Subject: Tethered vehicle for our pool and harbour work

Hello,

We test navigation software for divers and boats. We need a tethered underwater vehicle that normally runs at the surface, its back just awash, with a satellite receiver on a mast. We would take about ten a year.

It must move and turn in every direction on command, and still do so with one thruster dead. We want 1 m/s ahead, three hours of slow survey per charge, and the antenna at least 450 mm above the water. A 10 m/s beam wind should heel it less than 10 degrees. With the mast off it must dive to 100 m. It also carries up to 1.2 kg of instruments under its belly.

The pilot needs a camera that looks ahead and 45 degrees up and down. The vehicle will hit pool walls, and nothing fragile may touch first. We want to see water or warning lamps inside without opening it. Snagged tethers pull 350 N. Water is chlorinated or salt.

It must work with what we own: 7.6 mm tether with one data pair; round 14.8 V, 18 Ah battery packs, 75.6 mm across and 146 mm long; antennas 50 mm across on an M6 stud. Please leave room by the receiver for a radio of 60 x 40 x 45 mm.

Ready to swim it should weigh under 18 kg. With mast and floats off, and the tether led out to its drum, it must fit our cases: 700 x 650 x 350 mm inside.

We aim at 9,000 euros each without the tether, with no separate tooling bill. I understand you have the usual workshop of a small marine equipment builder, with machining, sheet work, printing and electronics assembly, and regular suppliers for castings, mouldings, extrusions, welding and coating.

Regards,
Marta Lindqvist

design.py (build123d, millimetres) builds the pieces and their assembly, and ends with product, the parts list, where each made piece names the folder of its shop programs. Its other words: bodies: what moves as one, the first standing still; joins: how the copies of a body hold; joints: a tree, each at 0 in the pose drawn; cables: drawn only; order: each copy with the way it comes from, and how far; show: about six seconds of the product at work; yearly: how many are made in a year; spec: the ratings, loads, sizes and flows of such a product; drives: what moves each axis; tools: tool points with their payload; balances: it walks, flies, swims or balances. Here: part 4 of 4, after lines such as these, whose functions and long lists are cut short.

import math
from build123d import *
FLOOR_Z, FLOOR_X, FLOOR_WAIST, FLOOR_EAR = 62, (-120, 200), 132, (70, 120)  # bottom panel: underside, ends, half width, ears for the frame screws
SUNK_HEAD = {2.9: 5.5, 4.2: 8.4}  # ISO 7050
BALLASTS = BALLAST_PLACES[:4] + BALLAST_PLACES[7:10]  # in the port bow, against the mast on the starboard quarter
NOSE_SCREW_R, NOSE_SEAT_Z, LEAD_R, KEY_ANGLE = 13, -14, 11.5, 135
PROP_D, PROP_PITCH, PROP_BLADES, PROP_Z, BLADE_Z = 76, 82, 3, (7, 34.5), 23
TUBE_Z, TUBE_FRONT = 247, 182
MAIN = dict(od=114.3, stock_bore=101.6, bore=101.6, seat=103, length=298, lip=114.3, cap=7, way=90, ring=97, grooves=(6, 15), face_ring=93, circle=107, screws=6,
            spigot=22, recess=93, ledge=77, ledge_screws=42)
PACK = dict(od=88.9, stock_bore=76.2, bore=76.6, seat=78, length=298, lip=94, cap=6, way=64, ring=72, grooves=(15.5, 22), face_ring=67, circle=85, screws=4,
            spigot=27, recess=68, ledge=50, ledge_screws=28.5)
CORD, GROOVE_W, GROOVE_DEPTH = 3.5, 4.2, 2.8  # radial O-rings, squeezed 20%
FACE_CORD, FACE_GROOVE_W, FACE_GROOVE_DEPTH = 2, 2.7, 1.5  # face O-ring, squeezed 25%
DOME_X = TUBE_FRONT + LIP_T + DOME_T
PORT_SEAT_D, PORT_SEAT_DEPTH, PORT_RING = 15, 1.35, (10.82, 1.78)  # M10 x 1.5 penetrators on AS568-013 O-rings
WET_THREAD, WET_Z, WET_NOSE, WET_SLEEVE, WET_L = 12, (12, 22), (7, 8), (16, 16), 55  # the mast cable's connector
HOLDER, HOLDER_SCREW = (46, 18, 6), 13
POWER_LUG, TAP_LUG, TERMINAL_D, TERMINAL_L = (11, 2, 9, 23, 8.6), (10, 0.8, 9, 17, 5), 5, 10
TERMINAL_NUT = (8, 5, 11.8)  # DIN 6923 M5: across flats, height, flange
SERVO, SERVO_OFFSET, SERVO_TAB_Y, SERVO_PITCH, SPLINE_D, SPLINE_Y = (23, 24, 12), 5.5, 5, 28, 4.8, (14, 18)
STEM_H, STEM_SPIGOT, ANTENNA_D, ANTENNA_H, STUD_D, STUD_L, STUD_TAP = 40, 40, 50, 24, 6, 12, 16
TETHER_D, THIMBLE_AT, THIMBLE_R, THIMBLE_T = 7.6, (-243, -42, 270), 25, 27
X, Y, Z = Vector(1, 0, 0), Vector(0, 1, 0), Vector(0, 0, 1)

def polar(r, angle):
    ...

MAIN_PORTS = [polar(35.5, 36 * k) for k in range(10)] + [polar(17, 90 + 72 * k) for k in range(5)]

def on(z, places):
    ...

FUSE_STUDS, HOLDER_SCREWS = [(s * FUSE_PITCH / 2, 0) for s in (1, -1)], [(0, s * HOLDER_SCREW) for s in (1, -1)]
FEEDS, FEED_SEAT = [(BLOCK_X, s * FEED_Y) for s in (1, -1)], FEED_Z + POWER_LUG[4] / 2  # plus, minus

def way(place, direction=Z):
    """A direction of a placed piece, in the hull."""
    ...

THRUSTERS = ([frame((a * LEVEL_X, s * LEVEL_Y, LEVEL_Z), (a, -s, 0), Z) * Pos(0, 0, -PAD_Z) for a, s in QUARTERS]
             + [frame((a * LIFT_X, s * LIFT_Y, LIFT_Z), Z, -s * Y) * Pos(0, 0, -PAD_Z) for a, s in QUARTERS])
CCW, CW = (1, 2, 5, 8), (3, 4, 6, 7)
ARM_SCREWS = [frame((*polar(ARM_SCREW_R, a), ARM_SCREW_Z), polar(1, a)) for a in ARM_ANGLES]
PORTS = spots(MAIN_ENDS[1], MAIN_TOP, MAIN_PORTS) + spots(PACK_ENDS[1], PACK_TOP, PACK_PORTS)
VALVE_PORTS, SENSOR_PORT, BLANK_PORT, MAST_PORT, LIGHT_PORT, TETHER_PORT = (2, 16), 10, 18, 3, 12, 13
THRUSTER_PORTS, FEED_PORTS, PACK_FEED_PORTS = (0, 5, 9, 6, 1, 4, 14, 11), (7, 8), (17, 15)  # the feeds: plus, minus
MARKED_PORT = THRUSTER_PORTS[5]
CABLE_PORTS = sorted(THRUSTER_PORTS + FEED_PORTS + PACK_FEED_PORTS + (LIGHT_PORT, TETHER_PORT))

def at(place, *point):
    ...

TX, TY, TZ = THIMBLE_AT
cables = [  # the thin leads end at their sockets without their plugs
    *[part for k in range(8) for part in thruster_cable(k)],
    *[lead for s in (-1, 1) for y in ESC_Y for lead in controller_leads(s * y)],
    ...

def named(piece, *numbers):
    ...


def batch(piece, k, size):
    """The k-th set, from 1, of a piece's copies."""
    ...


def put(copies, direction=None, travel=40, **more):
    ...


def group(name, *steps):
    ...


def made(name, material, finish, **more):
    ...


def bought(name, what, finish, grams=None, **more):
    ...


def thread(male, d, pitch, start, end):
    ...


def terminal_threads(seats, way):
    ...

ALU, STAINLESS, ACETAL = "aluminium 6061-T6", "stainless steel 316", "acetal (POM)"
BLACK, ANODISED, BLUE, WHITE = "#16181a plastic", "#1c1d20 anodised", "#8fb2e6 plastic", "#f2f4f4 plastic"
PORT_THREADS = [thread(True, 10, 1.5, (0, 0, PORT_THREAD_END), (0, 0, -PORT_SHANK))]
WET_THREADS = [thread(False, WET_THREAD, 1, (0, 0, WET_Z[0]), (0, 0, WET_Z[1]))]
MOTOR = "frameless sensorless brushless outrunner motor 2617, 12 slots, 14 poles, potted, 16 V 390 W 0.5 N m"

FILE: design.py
SERVO_NAME = "micro servo with metal gears and potentiometer, 5 V, 0.25 N m"
LOCKED = {  # a dry patch on the thread, as liquid lock crazes acrylic
    "ISO7380 M5x16": ["Frame screw"], "ISO7380 M4x14": ["Bracket screw"], "ISO7380 M4x16": ["Saddle screw"], "ISO7380 M4x18": ["Cradle screw", "Clamp foot screw"],
    "ISO7380 M3x8": ["Hub screw"], "ISO7380 M3x16": ["Side pad screw"], "ISO7380 M3x18": ["Deck pad screw"], "ISO4762 M2x6": ["Spline screw"], "ISO4026 M3x3": ["Collar screw"],
}
SCREWS = {
    **{f"{size} with thread lock": names for size, names in LOCKED.items()},
    "ISO7380 M3x10": ["Tray screw", "Carrier screw"], "ISO4762 M3x12": ["Cap screw", "Clamp screw"], "ISO4762 M3x16": ["Clip screw"],
    "ISO7380 M5x35": ["Thimble screw", "Seat screw"], "ISO7089 M5": ["Thimble washer", "Seat washer"], "ISO7040 M5": ["Thimble nut", "Seat nut"],
    "TAPPING 2.9x19": ["Fairing screw", "Stem screw"], "TAPPING 2.9x16": ["Lid screw", "Guard screw"],
    "TAPPING 2.9x13": ["Nose screw", "Box screw", "Core clamp screw"], "TAPPING 2.9x9.5": ["Block screw", "Mount screw", "Board screw", "Tie mount screw", "Holder screw"],
    "TAPPING 2.2x22": ["Stack screw"], "TAPPING 2.2x6.5": ["Servo screw", "Camera screw"],
}
O_RINGS = {"Main O-ring": (MAIN["ring"], CORD), "Main face O-ring": (MAIN["face_ring"], FACE_CORD), "Battery O-ring": (PACK["ring"], CORD),
           "Battery face O-ring": (PACK["face_ring"], FACE_CORD), "Port O-ring": PORT_RING}
pieces = {name: entry for piece in [
    *[made(name, "HDPE", BLACK) for name in ("Side panel", "Front panel", "Rear panel", "Bottom panel", "Guard")],
    *[made(name, ALU, ANODISED) for name in ("Guard bracket", "Cradle", "Clip", "Clamp half", "Main flange", "Battery flange", "Rear cap", "Battery cap",
                                             "Plain cap", "Dome ring")],
    *[made(name, ALU, "#b3362a anodised", threads=PORT_THREADS) for name in ("Penetrator", "Blank")],
    *[made(name, STAINLESS, "stainless steel") for name in ("Ballast", "Shaft", "Rotor disc", "Collar")],
    *[made(name, "PA12", BLACK) for name in ("Nozzle", "Motor base", "Nose cone", "Tray", "Servo mount", "Camera bracket", "Light clamp", "Fuse carrier", "Core clamp",
                                               "Float seat", "Radio plate")],
    *[made(name, "PA12", "#2b62c4 plastic") for name in ("Propeller CW", "Propeller CCW")],
    *[made(name, "PA12", BLUE) for name in ("Fairing", "Mirrored fairing", "Mast fairing", "Infill")],
    *[made(name, "acrylic", "clear") for name in ("Main tube", "Battery tube", "Dome")],
    *[made(name, "foam", "#e0cf8c paint") for name in ("Foam block", "Short foam block", "Infill foam")],
    *[made(name, "foam", WHITE) for name in ("Side float", "Stern float", "Tether float")],  # solid closed-cell foam of 60 kg/m3, for the surface only
    *[made(name, "FR4", "green plastic") for name in ("Regulator board", "Receiver board")],
    made("Sleeve bearing", ACETAL, WHITE), made("Antenna stem", ACETAL, BLACK), made("Battery pad", "foam", BLACK), made("Lid gasket", "rubber EPDM", "black rubber"),
    made("Mast", "PVC", WHITE), made("Mast clamp", "PA12", WHITE), made("Thimble", "PA12", "#c8602f plastic"),
    made("Upper bracket", "ASA", "#e89f8e plastic"), made("Lower bracket", "ASA", "#36444f plastic"),
    made("Receiver box", "PA12", "#b4bfc2 plastic"), made("Receiver lid", "PA12", "#bccbdb plastic"),
    *[bought(name, size, "stainless steel", material=STAINLESS) for size, names in SCREWS.items() for name in names],
    *[bought(name, f"ORING {bore}x{cord}", "black rubber", material="rubber NBR") for name, (bore, cord) in O_RINGS.items()],
    *[bought(name, "INSERT M3x6", "brass") for name in ("Pad insert", "Tray insert", "Carrier insert")], bought("Saddle insert", "INSERT M4x6", "brass"),
    bought("Frame insert", "INSERT M5x10", "brass"), bought("Port nut", "ISO4035 M10", "#b3362a anodised", material=ALU),
    *[bought(name, f"countersunk tapping screw ISO 7050 ST{d}x{length}", "stainless steel", material=STAINLESS,
             threads=[thread(True, d, -pitch, (0, 0, (d - SUNK_HEAD[d]) / 2), (0, 0, -length))])
      for name, d, pitch, length in (("Arm screw", 2.9, 1.1, 13), ("Roof screw", 2.9, 1.1, 16), ("Ballast screw", 4.2, 1.4, 19))],
    bought("Gland", "GLAND M12", BLACK),  # its seal closes on the cable, 2 to 6.5, and is drawn open
    bought("Gland nut", "ISO4035 M12x1.5", BLACK, material="PA6"),
    bought("Stator", MOTOR, "#27503a paint", 48), bought("Magnet rotor", MOTOR, "#2a2c30 paint", 40),
    bought("Tilt servo", SERVO_NAME, BLACK, 9),
    bought("Tilt servo spline", SERVO_NAME, "brass", 1, threads=[thread(False, 2, 0.4, (0, SPLINE_Y[1], 0), (0, SPLINE_Y[1] - 5, 0))]),
    bought("Battery", "lithium-ion battery 4S 14.8 V 18 Ah with protection and thermistor", "#2a5db0 plastic", 1150),
    bought("Battery plug", "keyed two-pole anti-spark battery plug, 8 mm contacts for 6 AWG, 150 A lasting, 300 A peak", BLACK, 25),
    bought("Main fuse", "bolt-down MIDI fuse 32 V 80 A, breaks 2000 A", WHITE, 4),
    bought("Fuse holder", "screw-down holder for a MIDI fuse, two M5 studs", BLACK, 21, threads=terminal_threads(on(HOLDER[2], FUSE_STUDS), 1)),
    bought("Branch fuse", "mini blade fuse 32 V 5 A in a screw-down holder with leads", BLACK, 8),
    bought("Terminal nut", "serrated flange nut DIN 6923 M5", "stainless steel", material=STAINLESS,
           threads=[thread(False, TERMINAL_D, 0.8, (0, 0, 0), (0, 0, TERMINAL_NUT[1]))]),
    bought("Power lug", "tinned copper crimp lug 16 mm2 (6 AWG), M5", "tin", material="copper"),
    bought("Tap lug", "tinned copper crimp lug to 2.5 mm2 (14 AWG), M5", "tin", material="copper"),
    bought("Phase plug", "keyed three-pole plug 30 A with crimp contacts", "#e0b020 plastic", 2),  # the contacts click in after the cores have passed their port
    bought("Ethernet plug", "RJ45 plug with short boot", "#2a5db0 plastic", 2),
    bought("USB plug", "USB-A plug with solder cups and hood", BLACK, 4),  # soldered on after the lead has passed its port
    bought("Mast socket", "wet-mate bulkhead connector, 4 poles, M10 x 1.5, 300 m mated or open-faced", "stainless steel", 22,
           threads=PORT_THREADS + [thread(True, WET_THREAD, 1, (0, 0, WET_Z[1]), (0, 0, WET_Z[0]))]),
    bought("Mast plug", "wet-mate plug, 4 poles, moulded on its cable, with locking sleeve, 300 m", BLACK, 12, threads=WET_THREADS),
    bought("Dummy plug", "wet-mate dummy plug with locking sleeve, 300 m", BLACK, 6, threads=WET_THREADS),
    bought("Speed controller", "brushless speed controller ESC 7-26 V 30 A, reversible", "#2a5db0 plastic", 16),
    bought("Terminal block", "two-pole distribution terminal block 150 A, an M5 stud and 8 spring clamps of 32 A a pole", BLACK, 70,
           threads=terminal_threads([(0, y, FEED_SEAT) for _, y in FEEDS], -1)),
    bought("Current sensor", "feed-through Hall current and voltage sensor module 25 V 150 A, with screw ears", BLACK, 22),
    bought("Leak probe", "self-adhesive leak probe with sponge tip, two-core lead and keyed plug, 3.3 V", WHITE, 1),
    bought("Computer", "single-board computer Raspberry Pi 4, 5 V 5 W", "#2c7a45 plastic", 46),
    bought("Autopilot", "autopilot controller board (HAT) with gyroscopes, accelerometers, compass and leak input, 5 V 1 W", "#24457f plastic", 25),
    bought("Tether interface", "two-wire Ethernet tether interface board 7-28 V 2.5 W", "#24457f plastic", 30),
    bought("Camera", "low-light USB camera module 32 x 32, 5 V 1 W", BLACK, 14),
    bought("Spacer", "nylon spacer 5 x 2.7 x 12", WHITE, material="PA6"),
    bought("Light", "subsea LED light 1500 lm, 10-48 V 15 W, 500 m", ANODISED, 105),
    bought("Antenna", "active GNSS antenna, stud mount M6, IP67, 3.3 V", "#232a30 plastic", 60, threads=[thread(True, STUD_D, 1, (0, 0, 0), (0, 0, -STUD_L))]),
    bought("Relief valve", "pressure relief valve and vent M10 x 1.5", ANODISED, 12, threads=PORT_THREADS),
    bought("Pressure sensor", "pressure and temperature sensor 30 bar, M10 x 1.5, 3.3 V", "#b3362a anodised", 12, threads=PORT_THREADS),
    *[bought(name, "marine epoxy potting resin", BLACK) for name in ("Motor potting", "Cable potting", "Power cable potting", "Light cable potting", "Tether potting")],
    bought("Clamp liner", "self-adhesive rubber strip 30 x 1.5", "black rubber", material="rubber EPDM"),
    *[bought(name, "cable tie 4.8 x 300, natural", WHITE, material="PA6", flexible=True) for name in ("Side tie", "Stern tie")],
    *[bought(name, "cable tie 4.8 x 300, black", BLACK, material="PA6", flexible=True) for name in ("Link tie", "Tether tie", "Thimble tie", "Loom tie", "Light cable tie",
                                                                                                      "Keeper tie", "Marker tie", "Power cable tie", "Mast tie")],
    bought("Tie mount", "screw-on saddle mount for cable ties to 4.8", BLACK, material="PA6"),
    bought("Locking cord", "nylon cord 1.6 with pull tab", WHITE, material="PA6", flexible=True),
] for name, entry in piece.items()}

NUMBERS = range(1, len(THRUSTERS) + 1)
PROPELLERS = {n: f"Propeller CW-{CW.index(n) + 1}" if n in CW else f"Propeller CCW-{CCW.index(n) + 1}" for n in NUMBERS}
PORT_PIECES = {k: f"{piece}-{i + 1}" for piece, ports in (("Penetrator", CABLE_PORTS), ("Blank", [BLANK_PORT]), ("Relief valve", VALVE_PORTS),
                                                          ("Pressure sensor", [SENSOR_PORT]), ("Mast socket", [MAST_PORT])) for i, k in enumerate(ports)}
POTTINGS = {k: f"{piece}-{i + 1}" for piece, ports in (("Cable potting", THRUSTER_PORTS), ("Power cable potting", FEED_PORTS + PACK_FEED_PORTS),
                                                       ("Light cable potting", [LIGHT_PORT]), ("Tether potting", [TETHER_PORT])) for i, k in enumerate(ports)}


def thruster_steps(n):
    t = THRUSTERS[n - 1]
    tail, pad = way(t), way(t, X)
    front, rear = batch("Sleeve bearing", n, 2)
    return [
        group(f"rotor {n}", put(f"Rotor disc-{n}"), put(f"Shaft-{n}", tail, 50), put(f"Magnet rotor-{n}", -tail, 50)),
        group(f"nozzle {n}", put(f"Nozzle-{n}"), put(batch("Pad insert", n, 4), pad, 12)),
        group(f"thruster {n}", put(f"Motor base-{n}"), put(front, -tail, 15), put(rear, tail, 15), put(f"Stator-{n}", tail, 25),
              put(f"Motor potting-{n}", in_place="poured"), put(f"@rotor {n}", tail, 45),
              put(f"Collar-{n}", -tail, 15), put(f"Collar screw-{n}", way(t, Vector(polar(1, KEY_ANGLE))), 25), put(PROPELLERS[n], tail, 35),
              put(batch("Hub screw", n, 2), tail, 15), put(f"@nozzle {n}", tail, 50),
              *[put(screw, way(t * place), 15) for screw, place in zip(batch("Arm screw", n, 4), ARM_SCREWS)],
              put(f"Nose cone-{n}", -tail, 15), put(batch("Nose screw", n, 2), -tail, 30))]


def cap_steps(cap, ports):
    return group(cap.lower(), put(f"{cap}-1"), put(named("Port O-ring", *[k + 1 for k in ports]), -X, 10), put([PORT_PIECES[k] for k in ports], -X, 25),
                 put(named("Port nut", *[k + 1 for k in ports]), X, 20), put([POTTINGS[k] for k in ports if k in POTTINGS], in_place="poured"))


def flange_steps(series, n):
    out = X if n == 1 else -X
    return [put(f"{series} flange-{n}"), put(batch(f"{series} O-ring", n, 2), in_place="opened"), put(f"{series} face O-ring-{n}", out, 10)]


def terminal_steps(k, out, *lugs):
    """The lugs are crimped on after their cores have passed the cap."""
    return [put(batch(piece, 1 if piece == "Tap lug" else k, 2), out, 20) for piece in (*lugs, "Terminal nut")]


def panel_steps(name, copy, inserts):
    """inserts: the numbers of its frame inserts, which lie in its edges."""
    edges = [put(named("Frame insert", *ns), out, 15) for out, ns in ((-Y, [n for n in inserts if n <= 6]), (Y, [n for n in inserts if n > 6])) if ns]
    return group(name, put(copy), *edges)


def side_steps(n):
    out, lifts = (-Y, Y)[n - 1], (n + 4, n + 6)
    return [group(f"light clamp {n}", put(f"Light clamp-{n}"), put(batch("Saddle insert", n + 2, 2), out, 12)),
            group(f"side {n}", put(f"Side panel-{n}"), put(batch("Guard bracket", n, 4), out), put(batch("Bracket screw", n, 4), out, 25),
                  put(f"Guard-{n}", Z), put(batch("Guard screw", n, 8), -Z, 25), *[put(f"@thruster {k}", Z, 110) for k in lifts],
                  put([c for k in lifts for c in batch("Side pad screw", k - 4, 4)], -out, 25),
                  put(f"Light-{n}", -out), put(f"@light clamp {n}", -out, 50), put(batch("Saddle screw", n + 2, 2), out, 25))]


PANEL_INSERTS = {"Front panel-1": (1, 2), "Rear panel-1": (3, 4), "Rear panel-2": (7, 8), "Front panel-2": (9, 10), "Bottom panel-1": (5, 6, 11, 12)}
order = [
    *[panel_steps(copy.lower(), copy, inserts) for copy, inserts in PANEL_INSERTS.items()],
    *[step for n in NUMBERS for step in thruster_steps(n)],
    cap_steps("Battery cap", range(len(MAIN_PORTS), len(PORTS))),
    group("fuse carrier", put("Fuse carrier-1"), put(batch("Carrier insert", 1, 4), -X, 12), put("Fuse holder-1", Z, 70), put(named("Holder screw", 1, 2), Z, 20),
          put("Main fuse-1", Z, 20)),

    group("battery front", *flange_steps("Battery", 1), put("Plain cap-1", X), put(batch("Cap screw", 3, 4), X, 20)),
    group("battery rear", *flange_steps("Battery", 2), put("@fuse carrier", X), put(batch("Carrier screw", 1, 4), -X), put("@battery cap", -X),
          put(batch("Cap screw", 4, 4), -X, 20), *terminal_steps(1, Z, "Power lug")),
    *[group(f"clamp half {n}", put(f"Clamp half-{n}"), put(f"Clamp liner-{n}", out, 50)) for n, out in ((1, Z), (2, -Z))],
    group("battery housing", put("Battery tube-1"), put("@clamp half 1", -Z, 60), put("@clamp half 2", Z, 60), put(batch("Clamp screw", 1, 2), -Z, 25),
          put(batch("Clamp screw", 2, 2), Z, 25), put("@battery front", X), put("Battery pad-1", -X, 290), put("Battery-1", -X, 280),
          put("Battery plug-1", -X, 140), put("Battery pad-2", -X, 130), put("@battery rear", -X, 120),
          put(named("Locking cord", 1, 2), in_place="threaded")),
    group("bottom", put("@bottom panel-1"), put("Tie mount-3", Z), put("Tie mount screw-3", Z, 20), put("@battery housing", Z), put(batch("Clamp foot screw", 1, 4), -Z, 25),
          put(batch("Ballast", 1, len(BALLASTS)), -Z), put(batch("Ballast screw", 1, len(BALLASTS)), -Z, 30)),
    group("camera", put("Camera bracket-1"), put("Camera-1", X, 20), put(batch("Camera screw", 1, 4), X, 20)),
    group("tray", put("Tray-1"), put(batch("Tray insert", 1, 4), -X, 12), put("Leak probe-1", X, 12), put(batch("Speed controller", 1, 8), Z), put("Terminal block-1", Z),
          put(named("Block screw", 1, 2), Z, 20), put(["Current sensor-1", "Branch fuse-1"], -Z), put(named("Holder screw", 3, 4, 5, 6), -Z, 30),
          put("Computer-1", Z, 60), put(batch("Spacer", 1, 4), Z), put("Autopilot-1", Z, 50),
          put(batch("Stack screw", 1, 4), Z), put(["Tether interface-1", "Regulator board-1"], -Z, 50), put(batch("Board screw", 1, 8), -Z, 20),
          put(named("Ethernet plug", 1) + named("USB plug", 1, 2), path=[[-15, 0, 0], [0, 0, 60]]), put("Ethernet plug-2", path=[[-15, 0, 0], [0, 0, -60]]),
          put(batch("Phase plug", 1, 8), path=[[-6, 0, 0], [0, 0, 60]]),
          put("Servo mount-1", X), put(named("Mount screw", 1, 2), X, 60), put(["Tilt servo-1", "Tilt servo spline-1"], Y), put(named("Servo screw", 1, 2), Y, 20),
          put("@camera", Y, 50), put("Spline screw-1", Y, 15)),
    cap_steps("Rear cap", range(len(MAIN_PORTS))),
    group("dome end", *flange_steps("Main", 1), put("Dome-1", X), put("Dome ring-1", X, 60), put(batch("Cap screw", 1, 4), X, 20)),
    group("tray end", *flange_steps("Main", 2), put("@tray", X), put(batch("Tray screw", 1, 4), -X), put("@rear cap", -X), put(batch("Cap screw", 2, 4), -X, 20),
          *terminal_steps(2, -Z, "Power lug", "Tap lug"), put("Core clamp-1", -Z), put(named("Core clamp screw", 1, 2), -Z, 20)),
    group("main housing", put("@tray end"), put("Main tube-1", X, 360), put("@dome end", X, 90)),
    *side_steps(1), *side_steps(2),
    *[group(f"mast clamp {n}", put(f"Mast clamp-{n}"), put(batch("Saddle insert", n, 2), -Y, 12)) for n in (1, 2)],
    group("box", put("Receiver box-1"), put(named("Gland", 1, 2), -X, 20), put(named("Gland nut", 1, 2), X, 60), put("Receiver board-1", X, 20),
          put("Radio plate-1", X, 20), put(named("Board screw", 9, 10, 11, 12), X, 20)),
    group("head", put("@box"), put("Lower bracket-1", -Z), put(named("Box screw", 1, 2), -Z, 20), put("Upper bracket-1", Z, 60), put(named("Roof screw", 1, 2), Z, 20),
          put("Lid gasket-1", X, 110), put("Receiver lid-1", X, 110), put(batch("Lid screw", 1, 4), X, 120)),

    put(named("Cradle", 1, 2)), *[put(f"@{copy}", Z) for copy in named("front panel", 1, 2) + named("rear panel", 1, 2)], put(batch("Cradle screw", 1, 8), Z, 25),
    put(named("Tie mount", 1, 2), -Z), put(named("Tie mount screw", 1, 2), -Z, 20),
    *[put(f"@thruster {n}", -Z, 60) for n in range(1, 5)], put(batch("Deck pad screw", 1, 16), Z, 25),
    put("@main housing", Z, 100), put(named("Clip", 1, 2), X), put(batch("Clip screw", 1, 4), X, 25), put(named("Clip", 3, 4), -X),
    put(batch("Clip screw", 2, 4), -X, 25),
    put("Thimble-1", -X, 80), put(named("Thimble washer", 3, 4), Z, 10), put(named("Thimble screw", 1, 2), Z, 40), put(named("Thimble washer", 1, 2), -Z, 15),
    put(named("Thimble nut", 1, 2), -Z, 15),
    put("Float seat-1", -X), put(named("Seat washer", 3, 4), Z, 10), put(named("Seat screw", 1, 2), Z, 40), put(named("Seat washer", 1, 2), -Z, 15),
    put(named("Seat nut", 1, 2), -Z, 15),
    put(named("Foam block", 1, 2, 3) + named("Infill foam", 1, 2) + ["Short foam block-1"], Z),
    put(["Fairing-1", "Mast fairing-1"] + named("Mirrored fairing", 1, 2) + named("Infill", 1, 2), Z, 90),
    put(batch("Fairing screw", 1, 8) + named("Fairing screw", 21, 22), -Z, 25),
    put(named("Thimble tie", 1, 2, 3) + ["Keeper tie-1", "Marker tie-1"], in_place="tied"), put("Dummy plug-1", -X, 20),
    put("@side 1", -Y, 60), put(named("Frame screw", 1, 2, 3, 4), -Y, 25), put("@bottom", -Z, 130), put(named("Frame screw", 5, 6), -Y, 25),
    put("@side 2", Y, 60), put(batch("Frame screw", 2, 6), Y, 25), put(named("Fairing screw", *range(9, 15)), -Y, 25), put(named("Fairing screw", *range(15, 21)), Y, 25),
    put("@mast clamp 1", Z, 90), put("@mast clamp 2", Z, 60), put("Mast-1", Z, 90), put(batch("Saddle screw", 1, 4), -Y, 25),
    put("@head", Z, 130), put("Antenna stem-1", Z, 50), put("Stem screw-1", -X, 25), put("Antenna-1", Z, 20), put("Mast plug-1", -X, 15),
    put(named("Loom tie", 1, 2) + ["Light cable tie-1", "Power cable tie-1"] + named("Mast tie", 1, 2, 3), in_place="tied"),
    put("Side float-1", Z), put(named("Side tie", 1, 2), in_place="tied"), put("Stern float-1", Z), put(named("Stern tie", 1, 2), in_place="tied"),
    put("Tether float-1", -X), put("Link tie-1", in_place="tied"), put("Tether tie-1", in_place="tied"),
]

joins = [
    *[[copy, panel, "press"] for panel, inserts in PANEL_INSERTS.items() for copy in named("Frame insert", *inserts)],
    *[[copy, f"Nozzle-{n}", "press"] for n in NUMBERS for copy in batch("Pad insert", n, 4)],
    *[[copy, f"Motor base-{n}", "press"] for n in NUMBERS for copy in batch("Sleeve bearing", n, 2)],
    *[[f"Stator-{n}", f"Motor base-{n}", "glue"] for n in NUMBERS],
    *[[f"Motor potting-{n}", f"Motor base-{n}", "glue"] for n in NUMBERS],
    *[[f"Shaft-{n}", f"Rotor disc-{n}", "press"] for n in NUMBERS],
    *[[f"Magnet rotor-{n}", f"Rotor disc-{n}", "glue"] for n in NUMBERS],
    *[[copy, "Tray-1", "press"] for copy in batch("Tray insert", 1, 4)],
    *[[copy, "Tray-1", "glue"] for copy in batch("Speed controller", 1, 8)],
    ["Leak probe-1", "Tray-1", "glue"],  # by its own adhesive back
    *[[copy, "Fuse carrier-1", "press"] for copy in batch("Carrier insert", 1, 4)],
    # The plugs are push fits; the grip of their contacts and latches is drawn as a tight nose
    *[[f"Phase plug-{n}", f"Speed controller-{n}", "press"] for n in NUMBERS],
    *[[copy, "Computer-1", "press"] for copy in ("Ethernet plug-1", "USB plug-1", "USB plug-2")],
    ["Ethernet plug-2", "Tether interface-1", "press"], ["Battery plug-1", "Battery-1", "press"],
    ["Dummy plug-1", "Thimble-1", "snap"],
    *[[copy, saddle_copy, "press"] for k, saddle_copy in enumerate(named("Mast clamp", 1, 2) + named("Light clamp", 1, 2)) for copy in batch("Saddle insert", k + 1, 2)],
    *[[copy, PORT_PIECES[k], "glue"] for k, copy in POTTINGS.items()],
    *[[f"Clamp liner-{n}", f"Clamp half-{n}", "glue"] for n in (1, 2)],
    *[[f"Side tie-{n}", copy, "tie"] for n in (1, 2) for copy in ("Side float-1", "Side panel-2")],
    *[[f"Stern tie-{n}", copy, "tie"] for n in (1, 2) for copy in ("Stern float-1", "Float seat-1")],
    *[[tie, f"Tie mount-{k}", "tie"] for k, tie in enumerate(named("Loom tie", 1, 2) + ["Light cable tie-1"], 1)],
    *[[copy, "Mast-1", "tie"] for copy in named("Mast tie", 1, 2, 3)],
    ["Link tie-1", "Stern float-1", "tie"], ["Link tie-1", "Tether float-1", "tie"], ["Tether tie-1", "Tether float-1", "tie"],
    ["Keeper tie-1", "Thimble-1", "tie"], ["Marker tie-1", PORT_PIECES[MARKED_PORT], "tie"], ["Power cable tie-1", "Thimble-1", "tie"],
]
AHEAD = {n: -1 if n in CW else 1 for n in NUMBERS}  # the sense that drives water from the mouth to the tail
SURGE, DIVE, YAW = {1: -1, 2: -1, 3: 1, 4: 1}, dict.fromkeys(range(5, 9), 1), {1: -1, 2: 1, 3: 1, 4: -1}


def spin(*mixes):
    """Each propeller's angle after two turns for every mix."""
    return {f"thruster {n}": 720 * AHEAD[n] * sum(mix.get(n, 0) for mix in mixes) for n in NUMBERS}


product = {
    "name": "Tethered underwater vehicle (ROV) with eight thrusters and a sensor mast",
    "yearly": 10,
    "pieces": pieces,
    "bodies": {"hull": ["Side panel-1"],
               **{f"propeller {n}": [PROPELLERS[n], *[f"{p}-{n}" for p in ("Magnet rotor", "Rotor disc", "Shaft", "Collar", "Collar screw")],
                                     *batch("Hub screw", n, 2)] for n in NUMBERS},
               "camera": ["Camera bracket-1", "Camera-1", "Tilt servo spline-1", "Spline screw-1", *batch("Camera screw", 1, 4)]},
    "joins": joins,
    "joints": [*[{"name": f"thruster {n}", "type": "hinge", "on": "hull", "moves": f"propeller {n}", "at": list(at(t, 0, 0, BLADE_Z)), "axis": list(way(t))}
                 for n, t in zip(NUMBERS, THRUSTERS)],
               {"name": "camera tilt", "type": "hinge", "on": "hull", "moves": "camera", "at": [DOME_X, 0, TUBE_Z], "axis": [0, -1, 0], "range": [-90, 90]}],
    "drives": [*[{"joint": f"thruster {n}", "by": [f"Stator-{n}", f"Magnet rotor-{n}"], "rated": 0.35, "peak": 0.5, "speed": 21000, "brake": False} for n in NUMBERS],
               {"joint": "camera tilt", "by": ["Tilt servo-1", "Tilt servo spline-1"], "rated": 0.08, "peak": 0.25, "speed": 400, "brake": False}],
    "tools": [{"on": "Bottom panel-1", "at": [0, 0, FLOOR_Z], "payload_kg": 1.2}],
    "balances": True,  # it swims
    "cables": cables,
    "order": order,
    "show": [{"move": {**spin(SURGE), "camera tilt": 90}, "seconds": 2, "steady": True},
             {"light": True, "seconds": 0.5},
             {"move": {**spin(SURGE, DIVE), "camera tilt": -90}, "seconds": 2, "steady": True},
             {"move": {**spin(SURGE, DIVE, YAW), "camera tilt": 0}, "seconds": 2, "steady": True}],
    # The mass is an estimate: 12 to 13 kg for the vehicle, with mast, head and floats on top
    # The depth holds for the hull. For diving, the mast plug is unscrewed and the dummy plug takes its place; the mast with its splashproof
    # head and the floats come off, both infill foams come out, and three of the seven ballast plates stay, in the foremost places: it has 0.2 kg of lift, and lies 4 degrees by the stern at rest
    # Afloat with its mast it lies about a degree by the stern, the fairings 11 mm out of the water; it rights itself from 10 degrees to starboard with 1.3 N m
    "spec": {"grams": 13800, "depth_m": 100, "volts": 14.8, "run_hours": 3, "use": "outdoor, wet",
             "loads": [{"on": "Thimble-1", "newtons": 350, "way": [-1, 0, 0], "at": [TX + THIMBLE_R - TETHER_D / 2, TY, TZ]}]},  # the tether's working load
}
